**Kick-off: six-axis welding robot arm**

Steel fabricators are short of welders for repeat batches of curved fillet seams. They run their own cells and pay for their own repairs. We will offer them a floor-standing six-axis arm that holds a MIG torch. It is a mid-priced product, and we plan 1,000 a year.

**Work**
- Carry 20 kg, centred up to 100 mm ahead of the tool face and 80 mm off its axis.
- Reach 1.65 m from the base's upright axis to the wrist, all round, with no dead sector.
- Turn at 150°/s or more on the three main axes and 300°/s on the wrist axes.
- Bring the wire back to the seam within 0.5 mm.
- Work with the wrist in a gap 160 mm wide, and weld round a tube in one pass.
- Weld at 250 A with 1.2 mm wire and shielding gas at 0.2 bar.

**Fit**
- Base within 800 by 600 mm; at most 320 kg with the torch.
- Existing floor fixings: three M16 bolts, 120° apart on a 506 mm circle, with 35 mm guide sleeves at the rear two.
- Tool face to ISO 9409-1-40-4-M6.
- Our control cabinet supplies 400 V and 24 V.
- The customer's hose package has an M12x1 fitting for current and gas, and a separate 10 mm wire conduit. Contact tips are M6.

**Safety and upkeep**
- Expect spatter, grinding dust and splashes; electrics sealed to IP65.
- If power fails, the arm holds still and later restarts without being referenced again. With the drives off, a bystander must be able to free a trapped person.
- The operator changes worn torch parts at the cell. A site fitter changes a failed motor without unbolting the base.

We are a machine builder with general machining and hand assembly. We cannot grind or lap gear teeth ourselves, and this volume won't carry large permanent moulds.

The designer's answer:

**What 20 kg asks at full stretch**

I put the tool face 85 mm from the wrist centre. The load then sits 185 mm ahead and 80 mm aside, 202 mm away. That is 20 × 9.81 × 0.202 = 40 N m on axes 4 and 5, and 16 N m on axis 6.

At full stretch the load is 1.70 m from the shoulder and asks 334 N m. Links of roughly 35, 50, 14 and 6 kg add about 730 N m. The shoulder must therefore hold about 1,070 N m at rest, an estimate to be confirmed by weighing.

**Getting 1.65 m without a linkage**

The shoulder stands 150 mm ahead of the base axis and the lower arm is 700 mm long. The wrist centre lies 795 mm forward of the elbow and 115 mm above it, or 803 mm away. Together that is 1,653 mm.

A parallel rod could drive the elbow from below and keep its motor and reducer, 11.7 kg, off the arm. It would save 11.7 × 9.81 × 0.7 = 80 N m at the shoulder. But a parallelogram reaches dead centre within half a turn, and I want the elbow to fold through 255°. So the elbow has its own drive, and the lower arm carries it from one side, where the housing can swing past.

**A full turn with the cables inside**

A motor on the base axis would be simplest, but every cable would then have to wind round the outside. Motor 1 stands 132 mm behind the axis and drives a hollow cycloidal reducer through gears of 28 and 104 teeth. A tube of 62 mm bore leaves the middle free for the harness.

The reducer's bearings also carry the arm. Peak shoulder torque of 3,000 N m, plus 125 kg standing 150 mm off the axis, makes about 3,200 N m of tilt against 3,920 allowed.

A rigid stop pin would end the travel about 11° short each way, because pin and ridge both have width. This pin hangs on a screw and swings 30°, so the arm reaches ±180°.

**Shoulder and elbow drives**

Spur gears give about 8 to 1 a stage, so 145 to 1 would take three stages with their play. Bought cycloidal reducers do it in one unit.

- Axis 1: 36.75 × 104/28 = 136.5 to 1, 980 N m rated.
- Axis 2: 9 N m × 145, less about 15 % loss, gives 1,100 N m. The reducer is rated at 1,225.
- Axis 3: 141 to 1 gives 410 N m, against about 330 needed at rest.

**Keeping the wrist slim**

Three 1.9 kg motors in the wrist would load the shoulder with about 84 N m, against 40 from the elbow, and their cables would have to cross axis 4. I put them at the back of the elbow housing. Two have their middles almost over axis 3, and the third sits 34 mm further back, behind its gearhead. Two nested shafts run through the forearm. No motor cable crosses axis 4, so it can turn ±400°.

Axis 4 has two spur stages, 68 to 1, for 65 N m. Axis 5 has 8 to 1 and a 9 to 1 hypoid set, for 55 N m. Axis 6 has a 5 to 1 gearhead, a 10 to 1 hypoid set and a mitre pair, for 25 N m. The wrist is 136 mm wide.

Motors 4 and 5 have 0.4 mm of room in their pilots, so each can be pushed into mesh until 0.02 mm of backlash is left. The layshaft's bracket is set the same way. Axis 4 then has 0.02/64 + 0.02/55.5/8 = 0.36 mrad of play. The wire is about 403 mm from the wrist centre, so this is 0.14 mm with the wrist bent square.

**Iron below, aluminium above**

The base is cast iron; the frame and lower arm are ductile iron. They sit low or close to the shoulder, so stiffness counts for more than weight. From the elbow housing to the fork the castings are A356 aluminium, because each kilogram there loads two or three drives.

At 1,000 a year these are sand castings, most of them with cores. They need 1.2° of draft and usually 2 to 3 mm of stock on machined faces. Die casting would need the moulds that the volume can't carry. The shoulder cover, cable guard and saddles are cut from sheet; the spindle and most torch parts are turned.

Spur gears are 16MnCr5, hobbed and case-hardened. Their flanks are then ground outside, and the mitre pair is lapped outside. The hypoid sets are bought lapped.

**A live torch on an earthed arm**

The brass conductor sits in a phenolic body, which plugs into an aluminium mount on the tool face. Covers continue the insulation up to the contact tip. The copper neck has 121 mm² of section, so 250 A is about 2 A/mm². The brass tip holder has only 48 mm² at its gas holes, about 5 A/mm².

Wire enters at 20°, a quarter turn round from the power block, so the hose isn't in its way. Gas leaves through two 2.5 mm holes behind the tip. A hand nut holds the neck.

**When the power goes**

Every motor has a spring-applied brake. Releasing the brake of axis 2 or 3 would need the cabinet's 24 V, and the arm would then sink under its own weight onto whoever is trapped. So these two have no release button. Instead, motors 1 to 3 have a 10 mm hexagon socket in the shaft's rear end, under a rubber plug in the motor's cap. A hand ratchet turns the arm there, either way, against the closed brake and without current.

The shoulder asks most: 18 N m to slip the brake and 1,070 / 145 / 0.85 = 9 N m to lift the arm. That is 27 N m, or 90 N on a 300 mm handle. Four turns swing the shoulder 10°, which moves the stretched wrist 260 mm. The ratchet is to come with the arm and hang on the control cabinet; it isn't in the model yet. A brake that has been slipped is tested before the arm runs again.

Four buttons on the base's rear plate release the brakes of axes 1, 4, 5 and 6 from the cabinet's 24 V. They lie in 15 mm wells, so nobody leans on them by accident. The load can put 40 N m on axes 4 and 5 and 16 N m on axis 6, and it swings down when they are released, so it must be held or propped first. A battery keeps the measuring board counting motor turns.

**The harness**

Three 13 mm trunks leave the connector box through a rubber grommet and rise through axis 1. They pass round the frame and up the outside of the lower arm to a terminal box under the elbow. Rubber-lined saddles grip them, with free loops of 400 mm at the shoulder and 500 mm at the elbow.

**Assembly and service**

The frame and first reducer go onto the base, then motors 1 and 2, then the lower arm. The upper arm is built on a bench and bolted on whole. Harness, boards and torch follow.

Each motor unplugs and unbolts on its own, once any oil behind it is drained; motors 4 to 6 lie under a cover. The links that a motor holds must be propped first, since its brake leaves with it. Spares for motors 4 to 6 are stocked with their gears shrunk on, and motors 4 and 5 need their mesh set again. The wrist comes off with four M8 screws, but its shims make its repair a workshop job. Changing the battery means removing the rear cover.

**Check against the brief**

- Payload: the wrist drives have margin at rest. The shoulder needs about 1,070 of 1,100 N m; to be tested. That 3 % rests on estimated masses, so the links must be weighed before release, and motor 2 enlarged if they are heavier.
- Reach: met, 1,653 mm. Full turn: met, ±180°.
- Speed: geared for 175°/s on the main axes and 360 to 500°/s at the wrist. At 175°/s motor 2 runs at 4,230 rpm, but 2.5 kW gives 9 N m only to about 2,650 rpm. Lifting the stretched arm at the 150°/s asked takes 3.3 kW, which motor 2 can give only briefly, so its mean load over a cycle must be worked out. Duty at full speed is to be tested.
- Wire within 0.5 mm: to be tested; axis 4 uses 0.14 mm, and the play of the other five must be added.
- Gap of 160 mm: the 136 mm wrist fits; with the hose and the wire conduit, which leave a quarter turn apart, it is to be tested.
- Round a tube in one pass: axes 4 and 6 turn ±400°, but the arm's path round the tube is still to be worked out; the outside hose package is to be tested.
- 250 A and gas at 0.2 bar: heating and flow to be tested.
- Base: met, about 700 by 520 mm over its sockets. Mass: met, 273 kg.
- Floor, tool face, supply, hose and tip connections: met.
- IP65: to be tested. The cable tube is open at the top, so splashes can enter the base's drum. They leave by a 12 mm hole in the bottom plate, so water can't rise to the grommet that guards the connector box. Spatter: a jacket that withstands it has yet to be specified for the trunks.
- Power failure: brakes and turn counting are provided. Brakes 2 and 3 hold 18 and 7 N m against 7.4 and 2.3 from the arm; the wrist brakes' torque isn't specified yet. A trapped person is freed with the hand ratchet on motors 1 to 3, which needs no current and at most about 27 N m; to be tested. A hand caught between the wrist's own links is freed with the buttons of axes 4 to 6, which need 24 V. In a power failure this is not met until the cabinet gets a 24 V battery for them.
- Torch parts changed at the cell: met. Motors: they come out with the base bolted down, by the steps above; setting the mesh on site is to be tested.
- Cost: not costed. Outside gear finishing is the largest open item.

The trunks bend to an estimated 3.7 diameters at the shoulder's limits and 5 at the elbow's. Moving cable usually needs at least 7.5, so both loops must be lengthened or rerouted; the trunks' flex life then needs a test too.

design.py (build123d, millimetres) builds the pieces and their assembly, and ends with product, the parts list, where each made piece names the folder of its shop programs. Its other words: bodies: what moves as one, the first standing still; joins: how the copies of a body hold; joints: a tree, each at 0 in the pose drawn; couples: gears, screws, belts and cables; followers: pushed along until they touch; cables: drawn only; order: each copy with the way it comes from, and how far; show: about six seconds of the product at work; stands: false if it is held, hung or bolted down; mounted: what a wall, door or bench holds; pushed: stays until it is moved on; yearly: how many are made in a year; spec: the ratings, loads, sizes and flows of such a product; drives: what moves each axis; tools: tool points with their payload; tolerances: datums, sizes and fits that matter, by piece. Part 1 of 6:

FILE: design.py
"""Six-axis welding robot, 20 kg at 1.65 m, with its MIG torch, fixture plate and workpiece."""
import math
from dataclasses import dataclass
from functools import cache

from build123d import *


# ---------------------------------------------------------------- standard sizes and machined features
PITCH = {3: 0.5, 4: 0.7, 5: 0.8, 6: 1, 8: 1.25, 10: 1.5, 12: 1.75}
CLEARANCE = {3: 3.4, 4: 4.5, 5: 5.5, 6: 6.6, 8: 9, 10: 11, 12: 13.5}
COUNTERBORE = {4: 8, 5: 10, 6: 11, 8: 15, 10: 18, 12: 20}
SCREW_HEAD = {3: (5.5, 2.5), 4: (7, 3), 5: (8.5, 4), 6: (10, 5), 8: (13, 6), 10: (16, 8), 12: (18, 10)}  # ISO 4762: head, socket
DRAFT, STOCK, SHRINK_FIT, BEARING_FIT = 1.2, 3, 0.03, 0.01
GASKET_SHEET, GASKET = 1.5, 1.2  # free and squeezed
THIN_SHEET, SHEET, THIN_PLATE, PLATE = 1.9, 3.04, 4.76, 9.53
CENTRE = ((0, 0),)
PLAN, SIDE, END = Plane.XY, Plane.XZ, Plane.YZ  # levels rise upward, toward the lower arm's side, and forward


def polar(radius, angle, about=(0, 0)):
    return about[0] + radius * math.cos(math.radians(angle)), about[1] + radius * math.sin(math.radians(angle))


def bolt_circle(d, count, start=0):
    return [polar(d / 2, start + 360 * k / count) for k in range(count)]


def four(u, v, about=(0, 0)):
    return [(about[0] + a * u, about[1] + b * v) for a, b in ((1, 1), (-1, 1), (-1, -1), (1, -1))]


@dataclass
class Bore:
    """A round seat with a flat floor and a lead-in chamfer; mouth and floor are levels over the plane."""
    plane: Plane
    d: float
    mouth: float
    floor: float
    spots: tuple = CENTRE
    lead: float = 0
    through: bool = False

    def section(self, depth):
        return [(0, 0), (self.d + 2 * self.lead, 0), *[(self.d, -self.lead)] * bool(self.lead), (self.d, -depth), (0, -depth)]

    def shapes(self):
        way = math.copysign(1, self.mouth - self.floor)
        shape = revolved([(d, self.mouth + way * z) for d, z in self.section(abs(self.mouth - self.floor))])
        return [self.plane.location * Pos(*spot) * shape for spot in self.spots]


class LeadIn(Bore):
    """The chamfer of a seat that is bored from its other end."""


class BackFace(Bore):
    """A face behind a bore, cut by a disc that is led in through the bore."""


@dataclass
class Drilled(Bore):
    reamed: bool = False
    point: float = 0.18

    def section(self, depth):
        return [*super().section(depth)[:-1], (0, -depth - (0 if self.through else self.point * self.d))]


@dataclass
class Tapped(Bore):
    fine: float = 0

    @property
    def pitch(self):
        return self.fine or PITCH[self.d]

    def section(self, depth):
        core, end = self.d - self.pitch, depth + 2 * self.pitch
        return super().section(depth) if self.through else [(0, 0), (self.d, 0), (self.d, -depth), (core, -depth), (core, -end), (0, -end - 0.18 * core)]


@dataclass
class Pocket:
    """A milled pocket; an open one is a face, over whose outline the cutter may run out. Walls that fit take a finish pass."""
    plane: Plane
    outline: Face
    mouth: float
    floor: float
    open: bool = False
    fits: bool = False

    def shapes(self):
        return [self.plane.offset(self.floor).location * Solid.extrude(self.outline, (0, 0, self.mouth - self.floor))]


@dataclass
class Flare(Pocket):
    """A bevel round a pocket's mouth; the outline is the pocket's."""
    angle: float = 45

    def shapes(self):
        return [tapered(self.plane, self.outline, self.floor, self.mouth, -self.angle)]


@dataclass
class Bolts:
    """A set of socket screws: their heads bear at one level and the thread begins at another."""
    size: int
    length: int
    spots: tuple
    head: float
    face: float

    @property
    def way(self):
        return math.copysign(1, self.head - self.face)

    def tapped(self, plane=PLAN, through=None):
        end = self.head - self.way * (self.length + 2 * PITCH[self.size])
        return Tapped(plane, self.size, self.face, end if through is None else through, self.spots, through=through is not None)

    def clear(self, plane=PLAN, sunk_from=None):
        sunk = [] if sunk_from is None else [Bore(plane, COUNTERBORE[self.size], sunk_from, self.head, self.spots)]
        return [*sunk, Drilled(plane, CLEARANCE[self.size], self.head, self.face, self.spots, through=True)]

    def threads(self, through=None):
        end = self.tapped(PLAN, through).floor
        return [{"male": False, "d": self.size, "pitch": PITCH[self.size], "from": [u, v, self.face], "to": [u, v, end]} for u, v in self.spots]

    def at(self, place):
        return [place * Pos(u, v, self.head) * Rot(90 - 90 * self.way, 0, 0) * make_screw(self.size, self.length) for u, v in self.spots]


@dataclass(frozen=True)
class Gear:
    module: float
    teeth: int
    start: float
    end: float
    shift: float = 0
    backlash: float = 0.02  # a gear's share; its flanks are ground after hardening, and run out by 0.01 at most

    @property
    def tip(self):
        return self.module * (self.teeth + 2 + 2 * self.shift)

    @property
    def rim(self):
        return self.tip - 6 * self.module

    def distance(self, other):
        return self.module * (self.teeth + other.teeth) / 2


@dataclass(frozen=True)
class Ring:
    """A bearing, seal or washer."""
    bore: float
    outside: float
    width: float


@dataclass(frozen=True)
class Buffer:
    """A solid rubber block, 90 Shore A, bonded to a steel plate whose ear on +x takes the screws, outside the struck face."""
    length: float
    width: float
    rubber: float
    ear: float = 14

    @property
    def height(self):
        return THIN_SHEET + self.rubber

    @property
    def bolts(self):
        return Bolts(5, 10, [((self.length + self.ear) / 2, side * 6) for side in (1, -1)], THIN_SHEET, 0)

    @property
    def plate(self):
        return pierced(oblong(-self.length / 2, self.length / 2 + self.ear, -self.width / 2, self.width / 2, 2), self.bolts)


@dataclass(frozen=True)
class Plug:
    """A round motor plug: its coupling nut goes over the socket's barrel."""
    thread: float
    barrel: float
    nut: float
    length: float


@dataclass(frozen=True)
class Motor:
    """A servo motor: its flange lies on z = 0, its shaft points down, its power and resolver sockets stand off the +x flat, a pitch apart."""
    side: float
    length: float
    flange: float
    pilot: float
    circle: float
    screw: tuple
    shaft: float
    shaft_length: float
    key: tuple
    plugs: tuple
    stand_off: float
    pitch: float
    mouth: float
    o_ring: tuple
    grams: float

    @property
    def bolts(self):
        return Bolts(*self.screw, bolt_circle(self.circle, 4, 45), self.flange, 0)

    @property
    def sockets(self):
        return [(self.side / 2 + self.stand_off, side * self.pitch / 2, self.mouth) for side in (1, -1)]


@dataclass(frozen=True, eq=False)
class Reducer:
    """A cycloidal reducer: the case's flange bears on z = 0, the motor is above, the output below."""
    flange: tuple
    spigot: tuple
    body: tuple
    carrier: tuple
    bore: float
    crank: Gear
    sun: float
    case_bolts: Bolts
    carrier_bolts: Bolts
    ratio: float
    face_ring: float

    @property
    def o_rings(self):
        return (self.spigot[0] - 3.2, 2), (self.face_ring, 2)


# ---------------------------------------------------------------- axes
SHOULDER_X, SHOULDER_Z, LOWER_ARM, ELBOW_RISE, FOREARM, FLANGE_X = 150, 445, 700, 115, 795, 85
POSE = (-11, 10.4, 26.8, -75, -28.5, 0)  # from the zero pose: lower arm upright, upper arm level
RANGES = ((-180, 180), (-95, 155), (-180, 75), (-400, 400), (-120, 120), (-400, 400))
SPEEDS = (175, 175, 175, 360, 360, 500)
AT_FRAME = Rot(0, 0, POSE[0])
AT_ARM = AT_FRAME * Pos(SHOULDER_X, 0, SHOULDER_Z) * Rot(0, POSE[1], 0)
AT_ELBOW = AT_ARM * Pos(0, 0, LOWER_ARM) * Rot(0, POSE[2], 0)
AT_TUBE = AT_ELBOW * Pos(0, 0, ELBOW_RISE) * Rot(POSE[3], 0, 0)
AT_FORK = AT_TUBE * Pos(FOREARM, 0, 0)
AT_TILT = AT_FORK * Rot(0, POSE[4], 0)
AT_FLANGE = AT_TILT * END.location * Rot(0, 0, POSE[5] - 90)
AT_MOUNT = AT_FLANGE * Pos(0, 0, FLANGE_X)
TORCH_TURN = 45
AT_TORCH = AT_MOUNT * Rot(0, 0, TORCH_TURN)

# ---------------------------------------------------------------- motors and reducers
MOTOR_CAP, MOTOR_SHOULDER, MOTOR_PILOT = 12, 2, 3
CAP_WALL, RATCHET_SOCKET, RATCHET_HOLE = 4, 10, 20  # a hand ratchet turns motors 1 to 3 through their caps, against the closed brakes
LARGE_PLUGS, SMALL_PLUGS = (Plug(23, 8, 27, 50), Plug(17, 8, 21, 50)), (Plug(12, 6, 17, 40), Plug(8, 6, 12, 40))  # power and resolver: neither goes into the other's socket
LARGE_MOTOR = Motor(140, 255, 14, 110, 165, (10, 30), 24, 36, (8, 3), LARGE_PLUGS, 19, 38, 205, (114, 3), 14000)
ELBOW_MOTOR = Motor(90, 180, 10, 80, 100, (6, 20), 19, 26, (6, 2.5), SMALL_PLUGS, 13, 22, 152, (81, 1.5), 5400)
WRIST_MOTOR = Motor(60, 150, 7, 50, 70, (4, 16), 14, 20, (), SMALL_PLUGS, 13, 22, 137, (52, 1.5), 1900)
GEARHEAD_LENGTH, GEARHEAD_RATIO, GEARHEAD_SUN, MESH_ROOM = 34, 5, 11, 0.4  # motors 4 and 5 have room in their pilots, to be pushed into mesh until 0.02 of backlash is left
GEARHEAD_BOLTS = Bolts(4, 50, WRIST_MOTOR.bolts.spots, GEARHEAD_LENGTH + WRIST_MOTOR.flange, 0)
CAP_BOLTS = Bolts(5, 16, four(62, 33), LARGE_MOTOR.length - 6, LARGE_MOTOR.length - MOTOR_CAP)
REDUCER_1 = Reducer((256, 22), (216, 26), (206, 40), (176, 46), 73, Gear(1.5, 32, 32, 42), 90,
                    Bolts(10, 40, bolt_circle(236, 14, 180 / 14), -22, 0), Bolts(12, 45, bolt_circle(148, 12, 15), -71, -46), 36.75, 124)
REDUCER_2 = Reducer((222, 24), (186, 24), (184, 42), (160, 48), 30, Gear(1.5, 48, 30, 38), 18,
                    Bolts(10, 40, bolt_circle(204, 16), -24, 0), Bolts(12, 40, bolt_circle(132, 12, 15), -69, -48), 145, 99)
REDUCER_3 = Reducer((160, 17), (128, 14), (130, 34), (112, 40), 22, Gear(1, 48, 19, 26), 12,
                    Bolts(6, 25, bolt_circle(145, 16, 180 / 16), -11, 0), Bolts(8, 30, bolt_circle(92, 12, 15), -58, -40), 141, 69)  # each of its oil plugs lies between two case screws
OIL_PLUG, OIL_PLUG_LENGTH, OIL_PLUG_SEAT, SEALING_RING = 10, 8, 18, Ring(10.2, 13.5, 1)  # DIN 908 M10x1 on a DIN 7603 ring
DOWEL, DOWEL_LENGTH = 6, 16  # ISO 2338
MARK_D, MARK_DEPTH = 3, 0.6  # two drilled dimples face each other across each joint at its zero, and tell which motor turn is the first

# ---------------------------------------------------------------- base
BASE_UNDER, BASE_D, BASE_WALL, NECK_D, NECK_TOP = 6, 452, 8, 280, 165
BASE_PROFILE = [(BASE_D, BASE_UNDER), (BASE_D - 4, 95), (410, 126), (NECK_D + 2, 146), (NECK_D, NECK_TOP)]
RIBS, RIB_STEP, RIB_WIDTH, RIB_END, RIB_HEIGHT = 7, 21.3, 24, 198, 10
FOOT_ANGLES, FOOT_CIRCLE, FOOT_TIP, FOOT_HALF, FOOT_TOP, GUSSET = (0, 120, 240), 506, 283, 54, 41, 12
FLOOR_HOLE, GUIDE_SEAT = 18.5, (35, 12)  # for M16
FOOT_SPOTS = bolt_circle(FOOT_CIRCLE, 3)
BOX_REAR, BOX_HALF, BOX_EAVES, BOX_CROWN, BOX_WALL = -381, 155, 166, 195, 7
RIDGE_HALF, RIDGE_TOP = 20, 178
MARK_BLOCK_END, LEVEL_PAD, LEVEL_PAD_TOP = 170, (46, 22, 3, (-252, -100)), 192  # the pad is the datum for the calibration level
WELL_D, BOTTOM_PLATE_D, BOTTOM_SEAT, BOTTOM_DRAIN_D = 310, 350, 9, 12
BOTTOM_BOLTS = Bolts(4, 10, bolt_circle(332, 8, 22.5), BOTTOM_SEAT - GASKET - SHEET, BOTTOM_SEAT)
REAR_INSIDE = BOX_REAR - GASKET
REAR_OUTSIDE = REAR_INSIDE - PLATE
PANEL_INSIDE = REAR_OUTSIDE - GASKET
REAR_OPENING = (-132, 132, 28, 152)
REAR_BOLTS = Bolts(6, 20, [*four(143, 64, (0, 88)), *four(50, 78, (0, 93))], REAR_OUTSIDE, BOX_REAR)
PANEL_AT, PANEL_SIZE, PANEL_LAP = (-25, 90), (214, 138), 13
PANEL_BOLTS = Bolts(4, 12, [*four(100, 62, PANEL_AT), (PANEL_AT[0], PANEL_AT[1] + 62), (PANEL_AT[0], PANEL_AT[1] - 62)], PANEL_INSIDE - THIN_PLATE, REAR_OUTSIDE)
POWER_AT, POWER_CUTOUT, SIGNAL_AT, SIGNAL_CUTOUT = (-46, 60), (112, 35), (48, 60), 23
POWER_BOLTS = Bolts(4, 8, four(65, 16, POWER_AT), PANEL_BOLTS.head - 4, PANEL_BOLTS.head)  # size 24B bulkhead housing: holes 130 x 32
SIGNAL_BOLTS = Bolts(3, 8, four(12, 12, SIGNAL_AT), PANEL_BOLTS.head - 3.5, PANEL_BOLTS.head)
BOARD_AT, BOARD_SIZE, BOARD_T, BOARD_HOLES = (-25, 116), (170, 52), 1.6, [*four(80, 21), (0, 21), (0, -21)]
BOARD_SPOTS = [(BOARD_AT[0] + u, BOARD_AT[1] + v) for u, v in BOARD_HOLES]
SHORT_POST, LONG_POST = 15, 10
BRAKE_BOARD_X = PANEL_INSIDE + SHORT_POST + BOARD_T
MEASURING_BOARD_X = BRAKE_BOARD_X + LONG_POST
BOARD_BOLTS = Bolts(3, 6, BOARD_SPOTS, MEASURING_BOARD_X + BOARD_T, MEASURING_BOARD_X)
BUTTONS, BUTTON_HOLE, SWITCH_HEIGHT = [(22 * k - 33, 10) for k in range(4)], 8, 5  # for the brakes of axes 1, 4, 5 and 6; axes 2 and 3 would sink
BUTTON_SPOTS, BUTTON_ROW = [(BOARD_AT[0] + u, BOARD_AT[1] + v) for u, v in BUTTONS], (BOARD_AT[0], BOARD_AT[1] + BUTTONS[0][1])
BUTTON_GUARD_SIZE, BUTTON_WELL = (164, 34), 15  # each brake button lies 6.5 deep in a well that only a fingertip enters
BUTTON_GUARD_BOLTS = Bolts(4, 16, [(BUTTON_ROW[0] + side * 73, BUTTON_ROW[1]) for side in (1, -1)], PANEL_BOLTS.head - PLATE, PANEL_BOLTS.head)
BATTERY_LENGTH, BATTERY_WIDTH, BATTERY_HEIGHT = 50, 43, 24
BATTERY_AT, BATTERY_SUNK, BATTERY_PAD = (104, 95), 3, (26, 16, 4)  # a saddle and a foam pad press it into a pocket of the rear cover
EARTH_AT, EARTH_LUG, EARTH_LUG_LENGTH, EARTH_BOSS_D = (112, 44), Ring(6.4, 12, 1), 20, 18
EARTH_BOLT = Bolts(6, 10, CENTRE, EARTH_LUG.width, 0)
BASE_EARTH, ARM_EARTH = Plane((-260, 114, 44), (0, 1, 0), (-1, 0, 0)), Plane((-12, -134, 310), (0, 0, 1), (0, -1, 0))  # bosses whose faces are left bare
PASSAGE_X, PASSAGE_AT, PASSAGE_SIZE, PASSAGE_R = -250, (0, 52.5), (180, 63), 10  # the harness's way out of the connector box
GROMMET_T, GROMMET_GRIP, GROMMET_FLANGE, GROMMET_LAP = 16, 3, 4, 6.5
TRUNK_D, TRUNK_SIDES, POWER_LEAD_D, RESOLVER_LEAD_D = 13, (-1, 0, 1), 9, 7
GROMMET_HOLES = {TRUNK_D: [(17 * side, 36) for side in TRUNK_SIDES], POWER_LEAD_D: [(-50, 70), (-35, 54)], RESOLVER_LEAD_D: [(-68, 70), (-76, 54)]}

# ---------------------------------------------------------------- axis 1 and frame
FRAME_UNDER, DECK, BOWL_FOOT_D, BOWL_D = 178, 280, 270, 350
REDUCER_1_SEAT = PLAN.offset(FRAME_UNDER)
BASE_DECK = FRAME_UNDER + REDUCER_1.carrier_bolts.head
WHEEL_1, PINION_1 = Gear(2, 104, 233, 249, backlash=0.06), Gear(2, 28, 231, 251, backlash=0.06)
WHEEL_1_BOLTS = Bolts(6, 16, bolt_circle(108, 6), WHEEL_1.start + 8, WHEEL_1.start)
MOTOR_1_AT, MOTOR_1_Z = (-WHEEL_1.distance(PINION_1), 0), 330
MOTOR_1_SEAT = Plane((*MOTOR_1_AT, MOTOR_1_Z), (0, 1, 0), (0, 0, 1))
CENTRE_BEARING, CENTRE_BEARING_Z, TUBE_SEAL = Ring(80, 100, 10), 254, Ring(70, 90, 10)  # the bearing is pressed onto the centre gear; its outer ring, whose load stands still, slides into the frame
CENTRE_BEARING_TOP = CENTRE_BEARING_Z + CENTRE_BEARING.width
RACEWAY = 0.07  # the depth of a ball bearing's groove, as a share of its section
TUBE_SEAL_Z = CENTRE_BEARING_TOP + 2
CABLE_TUBE_BORE, CABLE_TUBE_RING = 62, (66.8, 2)
CABLE_TUBE_BOLTS = Bolts(6, 16, bolt_circle(88, 4, 45), BASE_DECK - 6, BASE_DECK)
SUMP_D, SUMP_DEPTH, DRAIN_Z, DRAIN_BOSS_D = 120, 8, 44, 28  # the oil of axis 1 runs through the reducer into a sump, and by a hose to a plug in the base's far wall
DRAIN_HOSE, DRAIN_HOSE_BEND, FITTING_LENGTH, FITTING_DEPTH = (7.5, 10), 40, 20, 16
DRAIN_PORT = Plane((0, BASE_D / 2 - 2.5, DRAIN_Z), z_dir=(0, 1, 0))
DRAIN_FITTINGS = [Plane((0, SUMP_D / 2, BASE_DECK), z_dir=(0, 0, -1)), Plane((0, BASE_D / 2 - 22, DRAIN_Z), z_dir=(0, -1, 0))]
PINION_WASHER, PINION_1_FLOOR = Ring(8.4, 30, 5), MOTOR_1_Z - LARGE_MOTOR.shaft_length - 1  # hardened: it bridges the gap over the shaft's end
PINION_BOLT = Bolts(8, 20, CENTRE, -LARGE_MOTOR.shaft_length - 1 - PINION_WASHER.width, -LARGE_MOTOR.shaft_length)
DRUM_R, DRUM_NEAR, DRUM_FAR, MOTOR_2_GAP = 114, 70, 35, 80
REDUCER_2_SEAT = Plane((SHOULDER_X, -DRUM_NEAR, SHOULDER_Z), (-1, 0, 0), (0, 1, 0))
MOTOR_2_SEAT = REDUCER_2_SEAT.offset(MOTOR_2_GAP)
INPUT_2_BOLT = Bolts(8, 30, CENTRE, REDUCER_2.crank.start - MOTOR_2_GAP - 1, -LARGE_MOTOR.shaft_length)
STOP_X, STOP_PIVOT, STOP_D, STOP_TIP, STOP_MOUTH, STOP_FLARE, STOP_SWING, STOP_BOSS_HALF = 205, 264, 28, 148, 232, 10, 30, 46
STOP_SLEEVE = Ring(STOP_D + 0.1, 38, 64)
STOP_SLOT = (STOP_D + 0.6, 2 * (STOP_PIVOT - STOP_MOUTH - STOP_FLARE) * math.tan(math.radians(STOP_SWING)) + STOP_D / math.cos(math.radians(STOP_SWING)))
STOP_BOLT = Bolts(12, 55, [(0, STOP_PIVOT)], STOP_X + 25, STOP_X - STOP_SLOT[0] / 2)
HUMP_X, HUMP_R, HUMP_END = -62, 40, 158
MARK_LUG, BOWL_BOSS_AT = (128, 156, 182, 200), (67, 212)
FRAME_PLUGS = [(Plane((0, 105, DECK - 2)), 16), (Plane((0, 147, 224), z_dir=(0, 1, 0)), 45),
               (Plane((SHOULDER_X, -38, SHOULDER_Z + DRUM_R - 4)), 20), (Plane((SHOULDER_X + DRUM_R - 12, -38, SHOULDER_Z - 70), z_dir=(1, 0, 0)), 50)]

# ---------------------------------------------------------------- lower arm (levels on SIDE)
ARM_FOOT_R, ARM_HEAD_R, ARM_SKIRT_R, ARM_WALL = 103, 68, 72, 8
ARM_INNER, ARM_INNER_TOP, ARM_PARTING, ARM_OUTER, ARM_HEAD, ARM_LEDGE = 107, 128, 148, 190, 178, 675
SHOULDER_RECESS, SHOULDER_HUB, ELBOW_RECESS, ELBOW_HUB = (176, 151), (82, 200), (112, 155), (64, 213)
ELBOW_NEAR = 88
SHOULDER_SEAT = Plane((0, -DRUM_NEAR, 0), (-1, 0, 0), (0, 1, 0))
ELBOW_SEAT = Plane((0, -ELBOW_NEAR, LOWER_ARM), (-1, 0, 0), (0, 1, 0))
ARM_BOSSES, ARM_BOSS_D, ARM_BOSS = [*four(57, 101, (-4, 293)), (22, 150)], 24, 201
LEDGE_X, LEDGE_HOLES, TIE_HOLE = 98, [(-168, 205), (-128, 205), (-128, 92)], (3, 451)  # M5, for the clips of a hose package
ARM_SLOT, CORE_HOLES, CORE_HOLE_D = (-38, 14, 185, 430), [(0, 215), (0, 520)], 50
ARM_LUG_HALF, ARM_LUG_R, ARM_LUG_END = 13, 143, 75
SHOULDER_COVER_R, SHOULDER_COVER_EDGE = 99, 12
SHOULDER_BOLTS = Bolts(4, 10, [polar(94, a) for a in (25, 90, 155)], ARM_OUTER, ARM_OUTER - SHEET)
GUARD = (-52, 28, 255, 360)
GUARD_BOLTS = Bolts(4, 8, four(33, 42, (-12, 307.5)), ARM_OUTER, ARM_OUTER - THIN_SHEET)
SHOULDER_BUFFER, ELBOW_BUFFER, DAMPER_GAP = Buffer(46, 26, 24), Buffer(27, 34, 20), 2
LEAN = math.tan(math.radians(DRAFT))
ARM_DAMPERS = [Plane((side * (ARM_LUG_HALF - 32 * LEAN), -88, ARM_LUG_R), (0, 0, 1), (side, LEAN, 0)) for side in (1, -1)]

# ---------------------------------------------------------------- harness saddles
TRUNK_STEP = 14
SADDLE_SPAN, SADDLE_HEIGHT, SADDLE_LENGTH, SADDLE_WIDTH, SADDLE_BEND = 46, 24, 84, 18, 2
SADDLE_GRIP, SADDLE_PROUD, SADDLE_LIP = 0.6, 0.3, 3  # a saddle's two rubber halves: their grooves are that much under the trunks' size, and each is that much too high
SADDLE_BOLTS = Bolts(5, 8, [(-35, 0), (35, 0)], THIN_SHEET, 0)
FRAME_SADDLES = [Plane((-45, 190, 232), (0, 0, 1), (0, 1, 0)), Plane((52, -184, 276), (0.5, 0, -1), (0, -1, 0))]
ARM_SADDLES = [Plane((x, -ARM_BOSS, z), (polar(1, turn)[0], 0, polar(1, turn)[1]), (0, -1, 0)) for x, z, turn in ((-25, 120, -8), (-20, 540, -35))]
BATTERY_SADDLE = Plane((REAR_INSIDE, *BATTERY_AT), (0, 0, 1), (1, 0, 0))

# ---------------------------------------------------------------- elbow housing (levels on END)
HOUSING_REAR, HOUSING_FRONT, HOUSING_NEAR, HOUSING_FAR, HOUSING_TOP, HOUSING_PARTING = -48, 160, 85, 135, 201, 60
HOUSING_FLOOR, SUMP_FLOOR, SUMP_REAR, CHEEK_R, MOTOR_3_GAP = 51, 26, 52, 82, 58
REDUCER_3_SEAT = Plane((0, -ELBOW_NEAR, 0), (0, 0, -1), (0, 1, 0))
MOTOR_3_SEAT = REDUCER_3_SEAT.offset(MOTOR_3_GAP)
INPUT_3_BOLT = Bolts(6, 25, CENTRE, REDUCER_3.crank.start - MOTOR_3_GAP - 1, -ELBOW_MOTOR.shaft_length)
BULKHEAD, BULKHEAD_FRONT = 78, 94
PINION_4, LAY_WHEEL = Gear(1, 13, 128, 140, 0.3), Gear(1, 111, 129, 139, -0.3)
LAY_PINION, TUBE_WHEEL = Gear(1, 16, 152, 166, 0.3), Gear(1, 128, 153, 165, -0.3)
PINION_5, WHEEL_5 = Gear(1, 16, 113, 126, 0.3), Gear(1, 128, 114, 125, -0.3)
TUBE_AT, LAY_ANGLE = (0, ELBOW_RISE), -17
LAY_AT = polar(TUBE_WHEEL.distance(LAY_PINION), LAY_ANGLE, TUBE_AT)
MOTOR_4_AT = polar(LAY_WHEEL.distance(PINION_4), 90, LAY_AT)
WRIST_MOTOR_SEATS = [Plane((BULKHEAD, *spot), (0, side, 0), (-1, 0, 0)) for spot, side in ((MOTOR_4_AT, 1), (LAY_AT, 1), (TUBE_AT, -1))]
LUG_FACE, LUG_ALONG, LUG_END, LUG_TOP = 97, 93, 151, 113
ELBOW_MARK_ANGLE, ELBOW_MARK_END, CLIP_BOSS_AT = -10, 106, (102, 184)
LUG_WAYS = [(-1, 0), polar(1, RANGES[2][1] + 180)]
LUG_SPOTS = [(LUG_FACE, LUG_ALONG), polar(LUG_FACE, RANGES[2][1], polar(LUG_ALONG, RANGES[2][1] - 90))]
ELBOW_DAMPERS = [Plane((x - 57 * LEAN * a, -137, z - 57 * LEAN * b), (a * LEAN, 1, b * LEAN), (a, -LEAN, b)) for (x, z), (a, b) in zip(LUG_SPOTS, LUG_WAYS)]
COVER_OUTLINE = [(-84, 70, 8), (-44, 70, 20), (-8, 53, 20), (134, 55, 12), (134, 196, 12), (-84, 200, 12)]
COVER_SEAT, COVER_EDGE, COVER_BACK, COVER_WALL, COVER_SLANT = HOUSING_REAR - GASKET, -98, -118, 5, 7
PRY_LUG_AT, PRY_NOTCH_D, PRY_LENGTH = (-83, 120), 20, 16
COVER_BOLTS = Bolts(6, 30, [(-72, 83), (122, 69), (122, 184), (-72, 187)], COVER_SEAT - 17, HOUSING_REAR)
NOSE_FLANGE, NOSE_FACE, NOSE_END, NOSE_D = 172, 195, 295, 150
NOSE_BOLTS = Bolts(8, 25, [(-70, 186), (-70, 42), (-33, 36), (121, 40), (120, 182), (48, 188.5)], NOSE_FLANGE - 2, HOUSING_FRONT)
NOSE_DOWELS, DOWEL_SLOT = [(-52, 42), (120, 160)], 8  # the first places the nose; the second only clocks it, in a slot that points at the first
LEAD_HOLES, LEAD_HOLE_D, SMALL_LEAD_D = [(71, -4), (71, 111)], 16, 5
JUNCTION, JUNCTION_UNDER, JUNCTION_RIM, JUNCTION_CORNER = (57, 125, -26, 133), -16, 6, 13  # its rim and gasket lie wholly on the housing's milled underside
JUNCTION_AT, JUNCTION_HALF = (sum(JUNCTION[:2]) / 2, sum(JUNCTION[2:]) / 2), ((JUNCTION[1] - JUNCTION[0]) / 2, (JUNCTION[3] - JUNCTION[2]) / 2)
JUNCTION_BOLTS = Bolts(5, 50, four(*(half - JUNCTION_CORNER / 2 for half in JUNCTION_HALF), JUNCTION_AT), JUNCTION_UNDER, SUMP_FLOOR)
TERMINALS, TERMINALS_Z = (91, 105, -11, 118), 4
GLANDS, GLAND_END, LEAD_GLANDS, LEAD_GLAND_END = [(42 + 30 * side, TERMINALS_Z) for side in TRUNK_SIDES], 150, [(74, 38), (74, 58)], JUNCTION_UNDER - 18  # for the trunks, and for the leads of motor 3
BRACKET_SEAT, BRACKET_LEG, BRACKET_SHELF, BRACKET_BEND = 87, (108, 150, -8, 18), (180, 266, -56, 42), 5
BRACKET_BOLTS = Bolts(6, 16, [(118, 5), (140, 5)], BRACKET_SEAT + THIN_PLATE, BRACKET_SEAT)
BRACKET_SADDLE = Plane((223, -68, BRACKET_SHELF[3]), (-1, 0, 0), (0, 0, -1))
HOUSING_PLUGS = [(Plane((0, -66, 4 - CHEEK_R), z_dir=(0, 0, -1)), 17), (Plane((4 - CHEEK_R, -66, 0), z_dir=(-1, 0, 0)), 17),
                 (Plane((125, HOUSING_FAR - 1, 160), z_dir=(0, 1, 0)), 40), (Plane((142, 100, SUMP_FLOOR + 1), z_dir=(0, 0, -1)), 22)]

# ---------------------------------------------------------------- axis 4 spindle, shafts and tube
REAR_TAPER, REAR_TAPER_X, FRONT_TAPER, FRONT_TAPER_X = Ring(60, 95, 23), 179, Ring(70, 110, 25), 247
LOCKNUT, SPINDLE_SEAL, SPINDLE_SEAL_X = Ring(60, 80, 13), Ring(120, 140, 12), 282
SHIM = 0.5  # each shim is picked at assembly from ground ones in steps of 0.01, to suit the measured stack; the middle size is drawn
WHEEL_ROOM_FLOOR, LAY_BEARING, LAY_SHOULDER = 168, Ring(12, 28, 8), 1.5  # a bearing on each side of the layshaft's pinion, face to face
LAY_BEARING_X = (LAY_PINION.start - LAY_SHOULDER - LAY_BEARING.width, LAY_PINION.end + LAY_SHOULDER)
LAY_END, LAY_SHIM = LAY_BEARING_X[1] + LAY_BEARING.width, Ring(22, 28, SHIM)  # the bracket is screwed home over the shim, which leaves the pair 100 N of preload
LAY_BRACKET_REAR, LAY_BRACKET_FOOT, LAY_BRACKET_R, LAY_EAR_R, LAY_SLIDE = LAY_BEARING_X[0] - 2, LAY_END + SHIM, 18, 8, 12  # it slides in from the side, astride the tube wheel's rim
LAY_SEAT = Plane((0, *LAY_AT), (0, *polar(1, LAY_ANGLE)), (1, 0, 0))  # its x points away from the tube
LAY_BOLTS = Bolts(6, 40, [polar(26, a) for a in (-90, 0, 90)], LAY_BRACKET_REAR + 6.5, LAY_BRACKET_FOOT)  # their clearance lets the bracket be set into mesh
END_WASHER, MITRE_WASHER, OFFSET_WASHER = Ring(5.3, 16, 3), Ring(6.4, 18, 2), Ring(4.3, 15, 3)  # hardened: each bridges the gap over a shaft's end
TUBE_RING, TUBE_RING_GROOVE = (112, 2), Ring(111, 117, 1.6)
SPINDLE_REAR, SPINDLE_PILOT, TUBE_REAR, TUBE_FRONT, TUBE_SPIGOT = 161, 57, 296, 620, 80
TUBE_WHEEL_BOLTS = Bolts(5, 16, bolt_circle(47, 8), TUBE_WHEEL.start, SPINDLE_REAR)
TUBE_BOLTS = Bolts(8, 25, bolt_circle(100, 8, 22.5), TUBE_REAR - 11, TUBE_REAR)
SHAFT_BEARING, SHAFT_BEARING_X, TUBE_RECESS = Ring(20, 37, 9), 596, TUBE_FRONT - 7
REAR_SHAFT_SEAL, FRONT_SHAFT_SEAL, INNER_SHAFT_SEAL = Ring(20, 30, 5), Ring(20, 40, 7), Ring(12, 20, 4)  # they part the elbow's oil from the dry tube and from the wrist's oil
OUTER_SHAFT_D, OUTER_SHAFT_WALL, OUTER_SHAFT_REAR, INNER_SHAFT_D, INNER_SHAFT_REAR, COUPLING_PIN, COUPLING_PIN_X = 20.637, 3, 124, 12.7, 101, (4, 20), 107
TUBE_ROOT, TUBE_WAIST, TUBE_END = (320, 50), (530, 45), (55, 41, 10)  # level and radius; the corners of the wrist's flange
TUBE_PANEL = [(345, 54), (364, 44.4, 30), (528, 40.9, 60), (575, 62), (345, 62)]  # the flat on each side

# ---------------------------------------------------------------- wrist (from the wrist centre)
FORK_REAR, FORK_CROTCH, FORK_STEP, FORK_GAP, FORK_SEAT, FORK_HALF, FORK_R = TUBE_FRONT - FOREARM, -128, -95, 28, 58, 68, 63
CHEEK_RECESS, FORK_HOLES = Ring(66, 110, 2.5), [(-124, -25), (-110, 18)]
WRIST_BOLTS = Bolts(8, 30, four(54, 41), FORK_REAR - 14, FORK_REAR)
WRIST_DOWELS = [(0, 33), (0, -33)]  # in the solid metal between the gear room and the tube's scoops
WRIST_COVER_BOLTS = Bolts(4, 12, [*(polar(56, s * a) for s in (1, -1) for a in (20, 70, 120)), (-80, 36), (-82, 0), (-80, -36)], FORK_SEAT + 5, FORK_SEAT)
FORK_SIDES = [Plane((0, 0, 0), (1, 0, 0), (0, 1, 0)), SIDE]  # the wheels of axis 5 and of axis 6
INPUT_5, INPUT_6 = Gear(1, 42, -180, -170, backlash=0.025), Gear(1, 42, -168, -158, backlash=0.025)  # on fixed centres
HYPOID_OFFSET = 14
HYPOID_Y = math.sqrt(INPUT_5.distance(INPUT_5) ** 2 - HYPOID_OFFSET ** 2)
HYPOID_SPOTS, HYPOID_ANGLE = [(HYPOID_Y, HYPOID_OFFSET), (-HYPOID_Y, -HYPOID_OFFSET)], math.degrees(math.atan2(HYPOID_OFFSET, HYPOID_Y))
HYPOID_WHEEL, HYPOID_TEETH, HYPOID_STARTS, HYPOID_PINION_D = Ring(72, 94, 8), (45, 50), 5, 14.5
GEAR_ROOM_FLOOR, PINION_BEARING, PINION_NEEDLE, PINION_NEEDLE_X = -150, Ring(10, 30, 9), Ring(12, 18, 12), -66  # a pair face to face, so that the seat's floor touches the outer ring only
PINION_SHIM, PINION_NIP_SHIM = Ring(10, 16, SHIM), Ring(25, 30, SHIM)  # one sets the pinion's depth in mesh; the other stands 0.05 proud, so that the thrust plate clamps the outer rings
THRUST_WASHER = Ring(12.1, 24, 1.5)  # between the centre gears: with the small bearing it keeps the inner shaft in place
SMALL_BEARING, SMALL_KEY = Ring(12, 24, 6), (3, 16)
OFFSET_GEAR_REAR, OFFSET_GEAR_FRONT = INPUT_5.start - 1, INPUT_6.end + 1
PINION_SHOULDER, SMALL_BEARING_END = GEAR_ROOM_FLOOR + 2 * (PINION_BEARING.width + SHIM), GEAR_ROOM_FLOOR + SMALL_BEARING.width
THRUST_BOLTS = Bolts(4, 10, [polar(18.8, HYPOID_ANGLE + turn + a, spot) for spot, turn in zip(HYPOID_SPOTS, (0, 180)) for a in (0, 120, 240)], GEAR_ROOM_FLOOR - SHEET, GEAR_ROOM_FLOOR)
OFFSET_BOLT = Bolts(4, 12, CENTRE, OFFSET_GEAR_REAR - OFFSET_WASHER.width, OFFSET_GEAR_REAR + 0.5)
TILT_BEARING, TILT_BEARING_Y, TILT_SEAL, HUB_FLANGE, HUB_FACE = Ring(45, 58, 7), 33, Ring(45, 52, 4), 64, 47
CHEEK_BOSS_FACE, TILT_SEAL_Y = 27.3, TILT_BEARING_Y - TILT_SEAL.width - 0.5  # a boss on each cheek holds the seal's whole rim, and the lip that it is pressed against
HYPOID_BOLTS = Bolts(5, 12, bolt_circle(55, 6), HUB_FACE + 7, HUB_FACE)
FORK_PLUGS = [(Plane((-110, s * (FORK_HALF - 4), s * HYPOID_OFFSET), z_dir=(0, s, 0)), 22) for s in (1, -1)]
TILT_HALF, TILT_R, TILT_NOSE, TILT_TAIL, TRUNNION_FOOT = 26.5, 30, 62, -66, 24
TILT_MARK_X, TAIL_HALF, TAIL_HOLE = math.sqrt(FORK_R ** 2 - TILT_R ** 2), 18, (-50, 8)  # the M8 hole takes the calibration tool
TRUNNION_BOLTS, TRUNNION_DOWELS = Bolts(6, 40, [polar(15.5, a) for a in (84, 148, 212, 276)], HUB_FACE + 5, TRUNNION_FOOT), [polar(15.5, a) for a in (116, 244)]
AXLE_D, AXLE_BEARING, AXLE_BEARING_Y = 15, Ring(12, 28, 8), 26  # a pair in tandem
AXLE_SHIM = Ring(12.1, 18, SHIM)  # the axle screw clamps the inner rings on it and on the axle's shoulder; it leaves the tilt bearings 400 N of preload
AXLE_END = AXLE_BEARING_Y + 2 * AXLE_BEARING.width
AXLE_BOLT = Bolts(5, 16, CENTRE, -AXLE_END - END_WASHER.width, 0.5 - AXLE_END)
MITRE_MODULE, MITRE_TEETH, MITRE_FACE, MITRE_BACKLASH, MITRE_NOSE, MITRE_HEEL, MITRE_BORE, MITRE_KEY = 2.5, 16, 9, 0.02, 16, 22.3, 15, (5, 28)
MITRE_BOLT = Bolts(6, 12, CENTRE, MITRE_NOSE - MITRE_WASHER.width, MITRE_NOSE + 0.5)
FLANGE_BEARING, FLANGE_SEAL, RETAINER_T = Ring(25, 47, 12), Ring(30, 40, 7), 9  # a pair back to back
FLANGE_BEARING_X = (TILT_NOSE - SHIM - FLANGE_BEARING.width, 28)
FLANGE_SHIM = Ring(37, 47, SHIM)  # the rear one sets the mitre gears' backlash; the front one stands 0.05 proud under the retainer
PRELOAD_SHIM = Ring(15.1, 21, SHIM)  # the mitre gear is screwed home on it; it leaves the flange bearings 300 N of preload
RETAINER_BOLTS = Bolts(4, 12, four(19, 23), TILT_NOSE + 4.5, TILT_NOSE)
FLANGE_D, FLANGE_T, FLANGE_RECESS, FLANGE_DOWEL = 50, 12, 25, [(20, 0)]  # ISO 9409-1-40-4-M6
TOOL_BOLTS = Bolts(6, 25, bolt_circle(40, 4, 45), 15, 0)

# ---------------------------------------------------------------- torch (from the flange)
MOUNT_D, MOUNT_LENGTH, SHANK_D, SHANK_REAR, TORCH_D, TORCH_END = 54, 50, 26, 22, 44, 165
CONDUCTOR_D, CONDUCTOR_REAR, CONDUCTOR_END, CONDUCTOR_FLAT, GAS_BORE, NUT_THREAD_D = 30, 55, 180, 11, 10, 26
BANJO_Z, BANJO_HEAD, POWER_FOOT, BANJO_RING = 64, 43.5, (20, 18), (11, 1.5)
POWER_BLOCK_UNDER, POWER_BLOCK_TOP, POWER_BLOCK_REAR = 29.5, 46, 9
GAS_WAY, HOSE_SEAT, HOSE_SEAT_D = [(38, 0)], Plane((POWER_BLOCK_TOP - 0.5, 0, 31), (0, 1, 0), (1, 0, 0)), 18  # the power and gas hose leaves outward in its own boot, clear of the wrist
INSULATION, NECK_SLEEVE_D, NUT_D, NUT_SHELL_D, NUT_LAP = 2, 19, 30, 38, 4  # all that carries welding current is covered, up to the contact tip
SHROUD_BOLTS = Bolts(3, 8, [(side * 6, 45) for side in (1, -1)], POWER_BLOCK_TOP + INSULATION, POWER_BLOCK_TOP)
SOCKET_D, COLLAR_END, NECK_RING, NECK_RING_Z, NECK_KEY, NECK_KEY_Z = 20, 184, (17.5, 1.5), 171, (3, 6), 162
NECK_TUBE_D, NECK_WALL, NECK_REAR, NECK_FIRST, NECK_RADIUS, NECK_BEND, NECK_SECOND = 15.875, 3, 160, 38, 100, 9, 40
AT_NOZZLE = Pos(NECK_RADIUS, 0, NECK_REAR + NECK_FIRST) * Rot(0, NECK_BEND, 0) * Pos(-NECK_RADIUS, 0, NECK_SECOND)
NOZZLE_D, NOZZLE_BORE, NOZZLE_REAR, NOZZLE_LENGTH, HOLDER_LENGTH, INSULATOR_LENGTH = 24, 20, 4.5, 60, 34, 18
LOCK_SEAT = Plane((0, 0, 36), (0, 0, 1), (*polar(1, 270), 0))
LOCK_BOLT = Bolts(6, 20, CENTRE, SHANK_D / 2 + 8, SHANK_D / 2 + 7)
BANJO_SEAT = Plane((0, 0, BANJO_Z), (0, 1, 0), (1, 0, 0))
LINER_D, LINER_ANGLE, LINER_RING, WIRE_D, STICK_OUT = 4, 20, (4, 1.5), 1.2, 6
GLAND_BORE, GLAND_FLOOR, GLAND_MOUTH, NIPPLE_D, NIPPLE_WALL = 6.5, 26.5, 56, 6.35, 1  # the bore squeezes the O-ring a sixth onto the liner
LINER_SEAT = Plane((0, 0, 163), (-1, 0, 0), (0, math.tan(math.radians(LINER_ANGLE)), -1))  # the wire's way in, a quarter turn from the power block
INLET_SIDE, INLET_FLAT, INLET_FRONT, INLET_MOUTH, INLET_HALF = Plane((0, 0, 0), (-1, 0, 0), (0, 1, 0)), 17, 139, 90, 9
CONDUIT_THREAD, CONDUIT_D, CONDUIT_END = (12, 1.5, INLET_MOUTH, INLET_MOUTH - 8), 10, INLET_MOUTH + 22  # the feeder's conduit is clamped in line with the liner

# ---------------------------------------------------------------- fixture plate and workpiece
FIXTURE_STEP, FIXTURE_HOLES, FIXTURE_HOLE_D, FIXTURE_T = 77, 10, 48, 25.4
FIXTURE_TOP = 540
AT_FIXTURE, AT_WORK = Pos(1016, -59, FIXTURE_TOP - FIXTURE_T), Pos(1212, 47, FIXTURE_TOP) * Rot(0, 0, 134.5)
WORK_LENGTH, WORK_WIDTH, WEB_HEIGHT, WEB_RADIUS, WEB_ANGLE, WEB_FLAT = 288, 192, 67, 120, 70, 6


# ================================================================ modelling helpers
def chamfered(profile):
    """A turned profile (diameter, level[, chamfer]) as corner points (radius, level)."""
    points, out = [Vector(p[0] / 2, p[1]) for p in profile], []
    for k, (corner, point) in enumerate(zip(profile, points)):
        out += [point + (other - point).normalized() * corner[2] for other in (points[k - 1], points[(k + 1) % len(points)])] if len(corner) > 2 else [point]
    return [(p.X, p.Y) for p in out]


def revolved(profile):
    return Solid.revolve(Face(Wire.make_polygon([(r, 0, z) for r, z in chamfered(profile)])), 360, Axis.Z)


def closed(arcs):
    """The face inside a row of arcs (start, middle, end) that straight lines join."""
    edges = []
    for (a, m, b), (following, _, _) in zip(arcs, arcs[1:] + arcs[:1]):
        if (a - b).length > 1e-6:
            edges.append(Edge.make_three_point_arc(a, m, b))
        if (following - b).length > 1e-6:
            edges.append(Edge.make_line(b, following))
    face = Face(Wire(edges))
    return face if face.normal_at().Z > 0 else -face


def rounded(corners):
    """The face inside corners (u, v[, radius])."""
    points, arcs = [Vector(*c[:2]) for c in corners], []
    for k, (corner, point) in enumerate(zip(corners, points)):
        a, b = ((other - point).normalized() for other in (points[k - 1], points[(k + 1) % len(points)]))
        radius, half = corner[2] if len(corner) > 2 else 0, math.radians(a.get_angle(b)) / 2
        arcs.append((point + a * (radius / math.tan(half)), point + (a + b).normalized() * (radius / math.sin(half) - radius), point + b * (radius / math.tan(half))))
    return closed(arcs)


def oblong(u0, u1, v0, v1, radius=0):
    return rounded([(u0, v0, radius), (u1, v0, radius), (u1, v1, radius), (u0, v1, radius)])


def centred(width, height, radius=0, at=(0, 0)):
    return oblong(at[0] - width / 2, at[0] + width / 2, at[1] - height / 2, at[1] + height / 2, radius)


def wrapped(circles):
    """The face inside a band laid anticlockwise round circles (u, v, radius)."""
    ways = [math.degrees(math.atan2(b[1] - a[1], b[0] - a[0]) - math.acos((a[2] - b[2]) / math.dist(a[:2], b[:2]))) for a, b in zip(circles, circles[1:] + circles[:1])]
    return closed([tuple(Vector(polar(c[2], ways[k - 1] + f * ((ways[k] - ways[k - 1]) % 360), c)) for f in (0, 0.5, 1)) for k, c in enumerate(circles)])

def barrel(x, u, v, radius, lean=8):
    """A section across the forearm: round corners about (u, v) and gently bulged sides; a circle if u and v are 0."""
    bulge = math.tan(math.radians(lean / 2))
    quarter = [(u + radius + v * bulge, 0), *(polar(radius, a, (u, v)) for a in (lean, 45, 90 - lean))]
    half = [*quarter, (0, v + radius + u * bulge), *((-a, b) for a, b in quarter[:0:-1])]
    points = [Vector(x, s * a, s * b) for s in (1, -1) for a, b in half]
    return Wire([Edge.make_three_point_arc(points[k - 1], points[k], points[k + 1]) for k in range(0, 16, 2)])


def turned(profile, plane=PLAN, spots=CENTRE, mode=Mode.ADD):
    shape = revolved(profile)
    add([plane.location * Pos(*spot) * shape for spot in spots], mode=mode)


def sleeve(bore, outside, start, end, plane=PLAN, spots=CENTRE, mode=Mode.ADD):
    turned([(bore, start), (outside, start), (outside, end), (bore, end)], plane, spots, mode)


def boss(d, start, end, plane=PLAN, spots=CENTRE, mode=Mode.ADD):
    """A round boss or recess that narrows by the draft from its start."""
    turned([(0, start), (d, start), (d - 2 * LEAN * abs(end - start), end), (0, end)], plane, spots, mode)


def prism(plane, outline, start, end, mode=Mode.ADD):
    extrude(plane.offset(start) * outline, abs(end - start), dir=plane.z_dir * math.copysign(1, end - start), mode=mode)


def tapered(plane, outline, start, end, draft=DRAFT):
    shape = Solid.extrude_taper(outline, (0, 0, abs(end - start)), draft)
    return plane.offset(start).location * (shape if end > start else shape.mirror(Plane.XY))


def drafted(plane, outline, start, *ends, mode=Mode.ADD):
    """Extrudes from a parting to each end, with draft."""
    add([tapered(plane, outline, start, end) for end in ends], mode=mode)


def machined(features):
    if features:
        add([shape for feature in features for shape in feature.shapes()], mode=Mode.SUBTRACT)


def oil_ports(plugs):
    return [f for plane, depth in plugs for f in (Bore(plane, OIL_PLUG_SEAT, 14, 0), Drilled(plane, OIL_PLUG - 1, 0, -depth), Tapped(plane, OIL_PLUG, 0, -OIL_PLUG_LENGTH - 4.5, fine=1))]


def saddle_seats(planes):
    return [f for plane in planes for f in (Pocket(plane, centred(SADDLE_LENGTH + 4, SADDLE_WIDTH + 4), 3, 0, True), SADDLE_BOLTS.tapped(plane))]


def earth_seat(plane):
    return [Bore(plane, EARTH_BOSS_D + 4, STOCK + 1, 0), EARTH_BOLT.tapped(plane)]


def zero_mark(at, outward):
    return Drilled(Plane(at, z_dir=outward), MARK_D, 0.5, -MARK_DEPTH, point=0.3)


def dowel_holes(plane, spots, face, way, tight=False):
    return Drilled(plane, DOWEL + (-0.02 if tight else 0.02), face, face + way * (DOWEL_LENGTH / 2 + 1), spots, 0.3, reamed=True)


def dowel_slot(plane, spot, toward, face, way):
    shift = (Vector(toward) - Vector(spot)).normalized() * (DOWEL_SLOT - DOWEL) / 2
    return Pocket(plane, wrapped([(spot[0] + s * shift.X, spot[1] + s * shift.Y, (DOWEL + 0.02) / 2) for s in (1, -1)]), face, face + way * (DOWEL_LENGTH / 2 + 1), fits=True)


def motor_pad(motor, over):
    return centred(motor.side + over, motor.side + over, 5.5)


def motor_seat(plane, motor, depth, in_line=False, room=0):
    """A pilot in line with a reducer is bored from the reducer's side."""
    pilot = [Bore(plane, motor.pilot, -depth, STOCK, lead=0.5, through=True), LeadIn(plane, motor.pilot, 0, -6, lead=0.5)] if in_line else [Bore(plane, motor.pilot + room, 0, -depth, lead=0.5)]
    return [*pilot, motor.bolts.tapped(plane)]


def carrier_seat(plane, reducer, mouth, sunk_from=None):
    (body_d, body), (pilot, face) = reducer.body, reducer.carrier
    return [Bore(plane, body_d + 4, mouth, -body - 2), Bore(plane, pilot, -body - 2, -face, lead=0.5), *reducer.carrier_bolts.clear(plane, sunk_from)]


@cache
def toothed(gear):
    """The outline of an involute spur gear, 20 degrees, with a tooth on +x."""
    pitch, angle = gear.module * gear.teeth / 2, math.radians(20)
    base, tip, root = pitch * math.cos(angle), gear.tip / 2, gear.tip / 2 - 2.25 * gear.module
    thick = gear.module * (math.pi / 2 + 2 * gear.shift * math.tan(angle)) - gear.backlash

    def flank(radius, tooth, side):
        roll = math.acos(min(1, base / radius))
        return Vector(polar(radius, 360 * tooth / gear.teeth + side * math.degrees(thick / 2 / pitch + math.tan(angle) - angle - math.tan(roll) + roll)))

    low, arcs = max(root, base), []
    for tooth in range(gear.teeth):
        for side in (-1, 1):
            foot = [(flank(root, tooth, side),) * 3] * (root < base)
            arcs += [*foot, tuple(flank(r, tooth, side) for r in (low, (low + tip) / 2, tip)[::-side])][::-side]
    return closed(arcs)


def meshed(gear, turn, bearing, mate):
    """The turn of a gear's mate that lies at that bearing from it."""
    return bearing + 180 + 180 / mate.teeth + (bearing - turn) * gear.teeth / mate.teeth


def keyway(width, reach, start, end):
    prism(PLAN, oblong(0, reach, -width / 2, width / 2), start, end, Mode.SUBTRACT)


def key_seat(shaft, key, middle):
    """DIN 6885 A, on the shaft's +x side."""
    return Pocket(END, wrapped([(0, middle + s * (key[1] - key[0]) / 2, key[0] / 2) for s in (1, -1)]), shaft / 2, shaft / 2 - 0.6 * key[0])


def hexagon(flats):
    return rounded(bolt_circle(flats / math.cos(math.pi / 6), 6))


# ================================================================ base
def box_section(inset=0):
    half, eaves, under = BOX_HALF - inset, BOX_EAVES - inset, BASE_UNDER + inset
    return closed([(Vector(-half, under),) * 3, (Vector(half, under),) * 3, (Vector(half - 3.4, eaves), Vector(0, BOX_CROWN - inset), Vector(3.4 - half, eaves))])


FOOT_OUTLINE = rounded([(150, -FOOT_HALF), (FOOT_TIP - 15, -FOOT_HALF, 8), (FOOT_TIP, 0, 60), (FOOT_TIP - 15, FOOT_HALF, 8), (150, FOOT_HALF)])
FOOT_PAD = oblong(212, FOOT_TIP - 8, -27, 27, 12)
SIDE_PADS = [centred(90, 34, 8, (-252, side * (BOX_HALF - 2))) for side in (1, -1)]


@cache
def base_skin():
    with BuildPart() as foot:
        drafted(PLAN, FOOT_OUTLINE, BASE_UNDER, 138)
        prism(SIDE, rounded([(FOOT_TIP - 22, FOOT_TOP), (300, FOOT_TOP), (300, 140), (203, 140)]), -60, 60, Mode.SUBTRACT)
    with BuildPart() as rib:
        drafted(PLAN, oblong(130, RIB_END, -RIB_WIDTH / 2, RIB_WIDTH / 2, 3), 115, 160)
        prism(SIDE, rounded([(125, 147 + RIB_HEIGHT), (205, 127 + RIB_HEIGHT), (205, 165), (125, 165)]), -20, 20, Mode.SUBTRACT)
    with BuildPart() as box:
        prism(END, box_section(), BOX_REAR - 8, -150)
        prism(SIDE, rounded([(BOX_REAR - 5.6, 0), (-155, 0), (-157, 84), (-200, 84), (-226, 200), (BOX_REAR - 1.8, 200)]), -200, 200, Mode.INTERSECT)
        turned([(0, 96), (BASE_D + 6, 96), (BASE_D + 24, 210), (0, 210)], mode=Mode.SUBTRACT)  # the stop pin's way
        drafted(PLAN, oblong(BOX_REAR + 4, -306, -BOX_HALF - 5, BOX_HALF + 5, 4), BASE_UNDER, 146)
        drafted(PLAN, centred(*LEVEL_PAD), 170, LEVEL_PAD_TOP + STOCK)
    with BuildPart() as skin:
        turned([(0, BASE_UNDER), *BASE_PROFILE, (254, NECK_TOP), (252, 147), (204, 147), (202, 139), (0, 139)])
        add([Rot(0, 0, side * RIB_STEP * (k + 1)) * rib.part for side in (1, -1) for k in range(RIBS)])
        add([box.part, *(Rot(0, 0, a) * foot.part for a in FOOT_ANGLES)])
        well = tapered(PLAN, oblong(196, 320, GUSSET - FOOT_HALF, FOOT_HALF - GUSSET, 8), 150, FOOT_TOP)
        add([Rot(0, 0, a) * well for a in FOOT_ANGLES], mode=Mode.SUBTRACT)
        add([Rot(0, 0, a) * tapered(PLAN, FOOT_PAD, BASE_UNDER, -STOCK) for a in FOOT_ANGLES])
        for pad in SIDE_PADS:
            drafted(PLAN, pad, BASE_UNDER, -STOCK, 16)
        prism(END, rounded([(-RIDGE_HALF - 4, 90), (RIDGE_HALF + 4, 90), (RIDGE_HALF - 2, RIDGE_TOP, 12), (2 - RIDGE_HALF, RIDGE_TOP, 12)]), -245, -NECK_D / 2 + 4)
        turned([(0, NECK_TOP), (NECK_D, NECK_TOP), (NECK_D + 30, RIDGE_TOP + 1), (0, RIDGE_TOP + 1)], mode=Mode.SUBTRACT)
        drafted(PLAN, oblong(NECK_D / 2 - 6, MARK_BLOCK_END, -14, 14, 3), 130, NECK_TOP)
    return skin.part


def passage(grow=0):
    return centred(*(size + 2 * grow for size in PASSAGE_SIZE), PASSAGE_R + grow, PASSAGE_AT)


@cache
def base_core():
    inside = BASE_D - 2 * BASE_WALL
    with BuildPart() as core:
        turned([(0, -30), (WELL_D - 3, -30), (WELL_D, BASE_UNDER), (WELL_D, 21), (352, 21), (364, 15), (inside, 15, 6), (inside - 4, 92), (400, 118), (290, 135), (250, 135), (196, BASE_DECK - STOCK), (62, BASE_DECK - STOCK), (60, 175), (0, 175)])
        add([Rot(0, 0, a) * tapered(PLAN, oblong(187, 300, 3 - FOOT_HALF, FOOT_HALF - 3, 16), 140, 0) for a in FOOT_ANGLES], mode=Mode.SUBTRACT)
        prism(END, box_section(BOX_WALL), BOX_REAR + 18, PASSAGE_X)
        prism(END, passage(), PASSAGE_X - 5, -170)
        boss(EARTH_BOSS_D, -12, STOCK, BASE_EARTH, mode=Mode.SUBTRACT)
        boss(DRAIN_BOSS_D, -16, 0, DRAIN_FITTINGS[1], mode=Mode.SUBTRACT)
        prism(END, oblong(*REAR_OPENING, 12), BOX_REAR - 12, BOX_REAR + 20)
    return core.part


SUMP_TOP, DRAIN_WALL = FRAME_UNDER - REDUCER_1.carrier[1], DRAIN_PORT.origin.Y - DRAIN_FITTINGS[1].origin.Y
BASE_CUTS = [
    *(Pocket(PLAN, pad, -STOCK - 1, 0, True) for pad in [*SIDE_PADS, *(Rot(0, 0, a) * FOOT_PAD for a in FOOT_ANGLES)]),
    Bore(PLAN, BOTTOM_PLATE_D + 4, BASE_UNDER - 1, BOTTOM_SEAT), BOTTOM_BOLTS.tapped(),
    Bore(PLAN, 180, BASE_DECK - STOCK - 1, BASE_DECK), CABLE_TUBE_BOLTS.tapped(),
    Bore(PLAN, TUBE_SEAL.bore, BASE_DECK, 140, lead=1, through=True),
    Bore(PLAN, GUIDE_SEAT[0], 0, GUIDE_SEAT[1], FOOT_SPOTS[1:], 0.5), Drilled(PLAN, FLOOR_HOLE, 0, FOOT_TOP, FOOT_SPOTS, through=True),
    Bore(PLAN, 36, FOOT_TOP + 1, FOOT_TOP - 2, FOOT_SPOTS),
    Bore(PLAN, REDUCER_1.flange[0] + 4, NECK_TOP + 1, 144), *carrier_seat(REDUCER_1_SEAT, REDUCER_1, -30),
    Bore(PLAN, SUMP_D, SUMP_TOP, SUMP_TOP - SUMP_DEPTH), Drilled(DRAIN_FITTINGS[0], OIL_PLUG - 1, 0, BASE_DECK - SUMP_TOP + SUMP_DEPTH - 2), Tapped(DRAIN_FITTINGS[0], OIL_PLUG, 0, -OIL_PLUG_LENGTH - 2, fine=1),
    Bore(DRAIN_PORT, OIL_PLUG_SEAT, 4, 0), Tapped(DRAIN_PORT, OIL_PLUG, 0, -DRAIN_WALL, through=True, fine=1),
    Pocket(END, box_section(-2), BOX_REAR - 8, BOX_REAR, True), REAR_BOLTS.tapped(END), *earth_seat(BASE_EARTH), Pocket(PLAN, centred(*LEVEL_PAD), LEVEL_PAD_TOP + STOCK + 1, LEVEL_PAD_TOP, True)]
BASE_JIG = [zero_mark((MARK_BLOCK_END - 8, 0, NECK_TOP), (0, 0, 1))]


def make_base():
    with BuildPart() as base:
        add(base_skin())
        add(base_core(), mode=Mode.SUBTRACT)
        machined([*BASE_CUTS, *BASE_JIG])
    return base.part


# ================================================================ frame
def shoulder_stop(angle, side, inner, thick):
    """The outline of the lug that the lower arm's damper meets at that end of axis 2."""
    near = ARM_LUG_HALF + SHOULDER_BUFFER.height + DAMPER_GAP
    return Pos(SHOULDER_X, SHOULDER_Z) * Rot(0, 0, -angle) * oblong(*sorted((side * near, side * (near + thick))), inner, ARM_LUG_R + SHOULDER_BUFFER.length / 2 + 1, 4)


ARM_WAY = rounded([(98, 290), (165, 150), (260, 150), (260, 290)])
STOP_WAY = centred(*STOP_SLOT, STOP_D / 2, (STOP_X, 0))
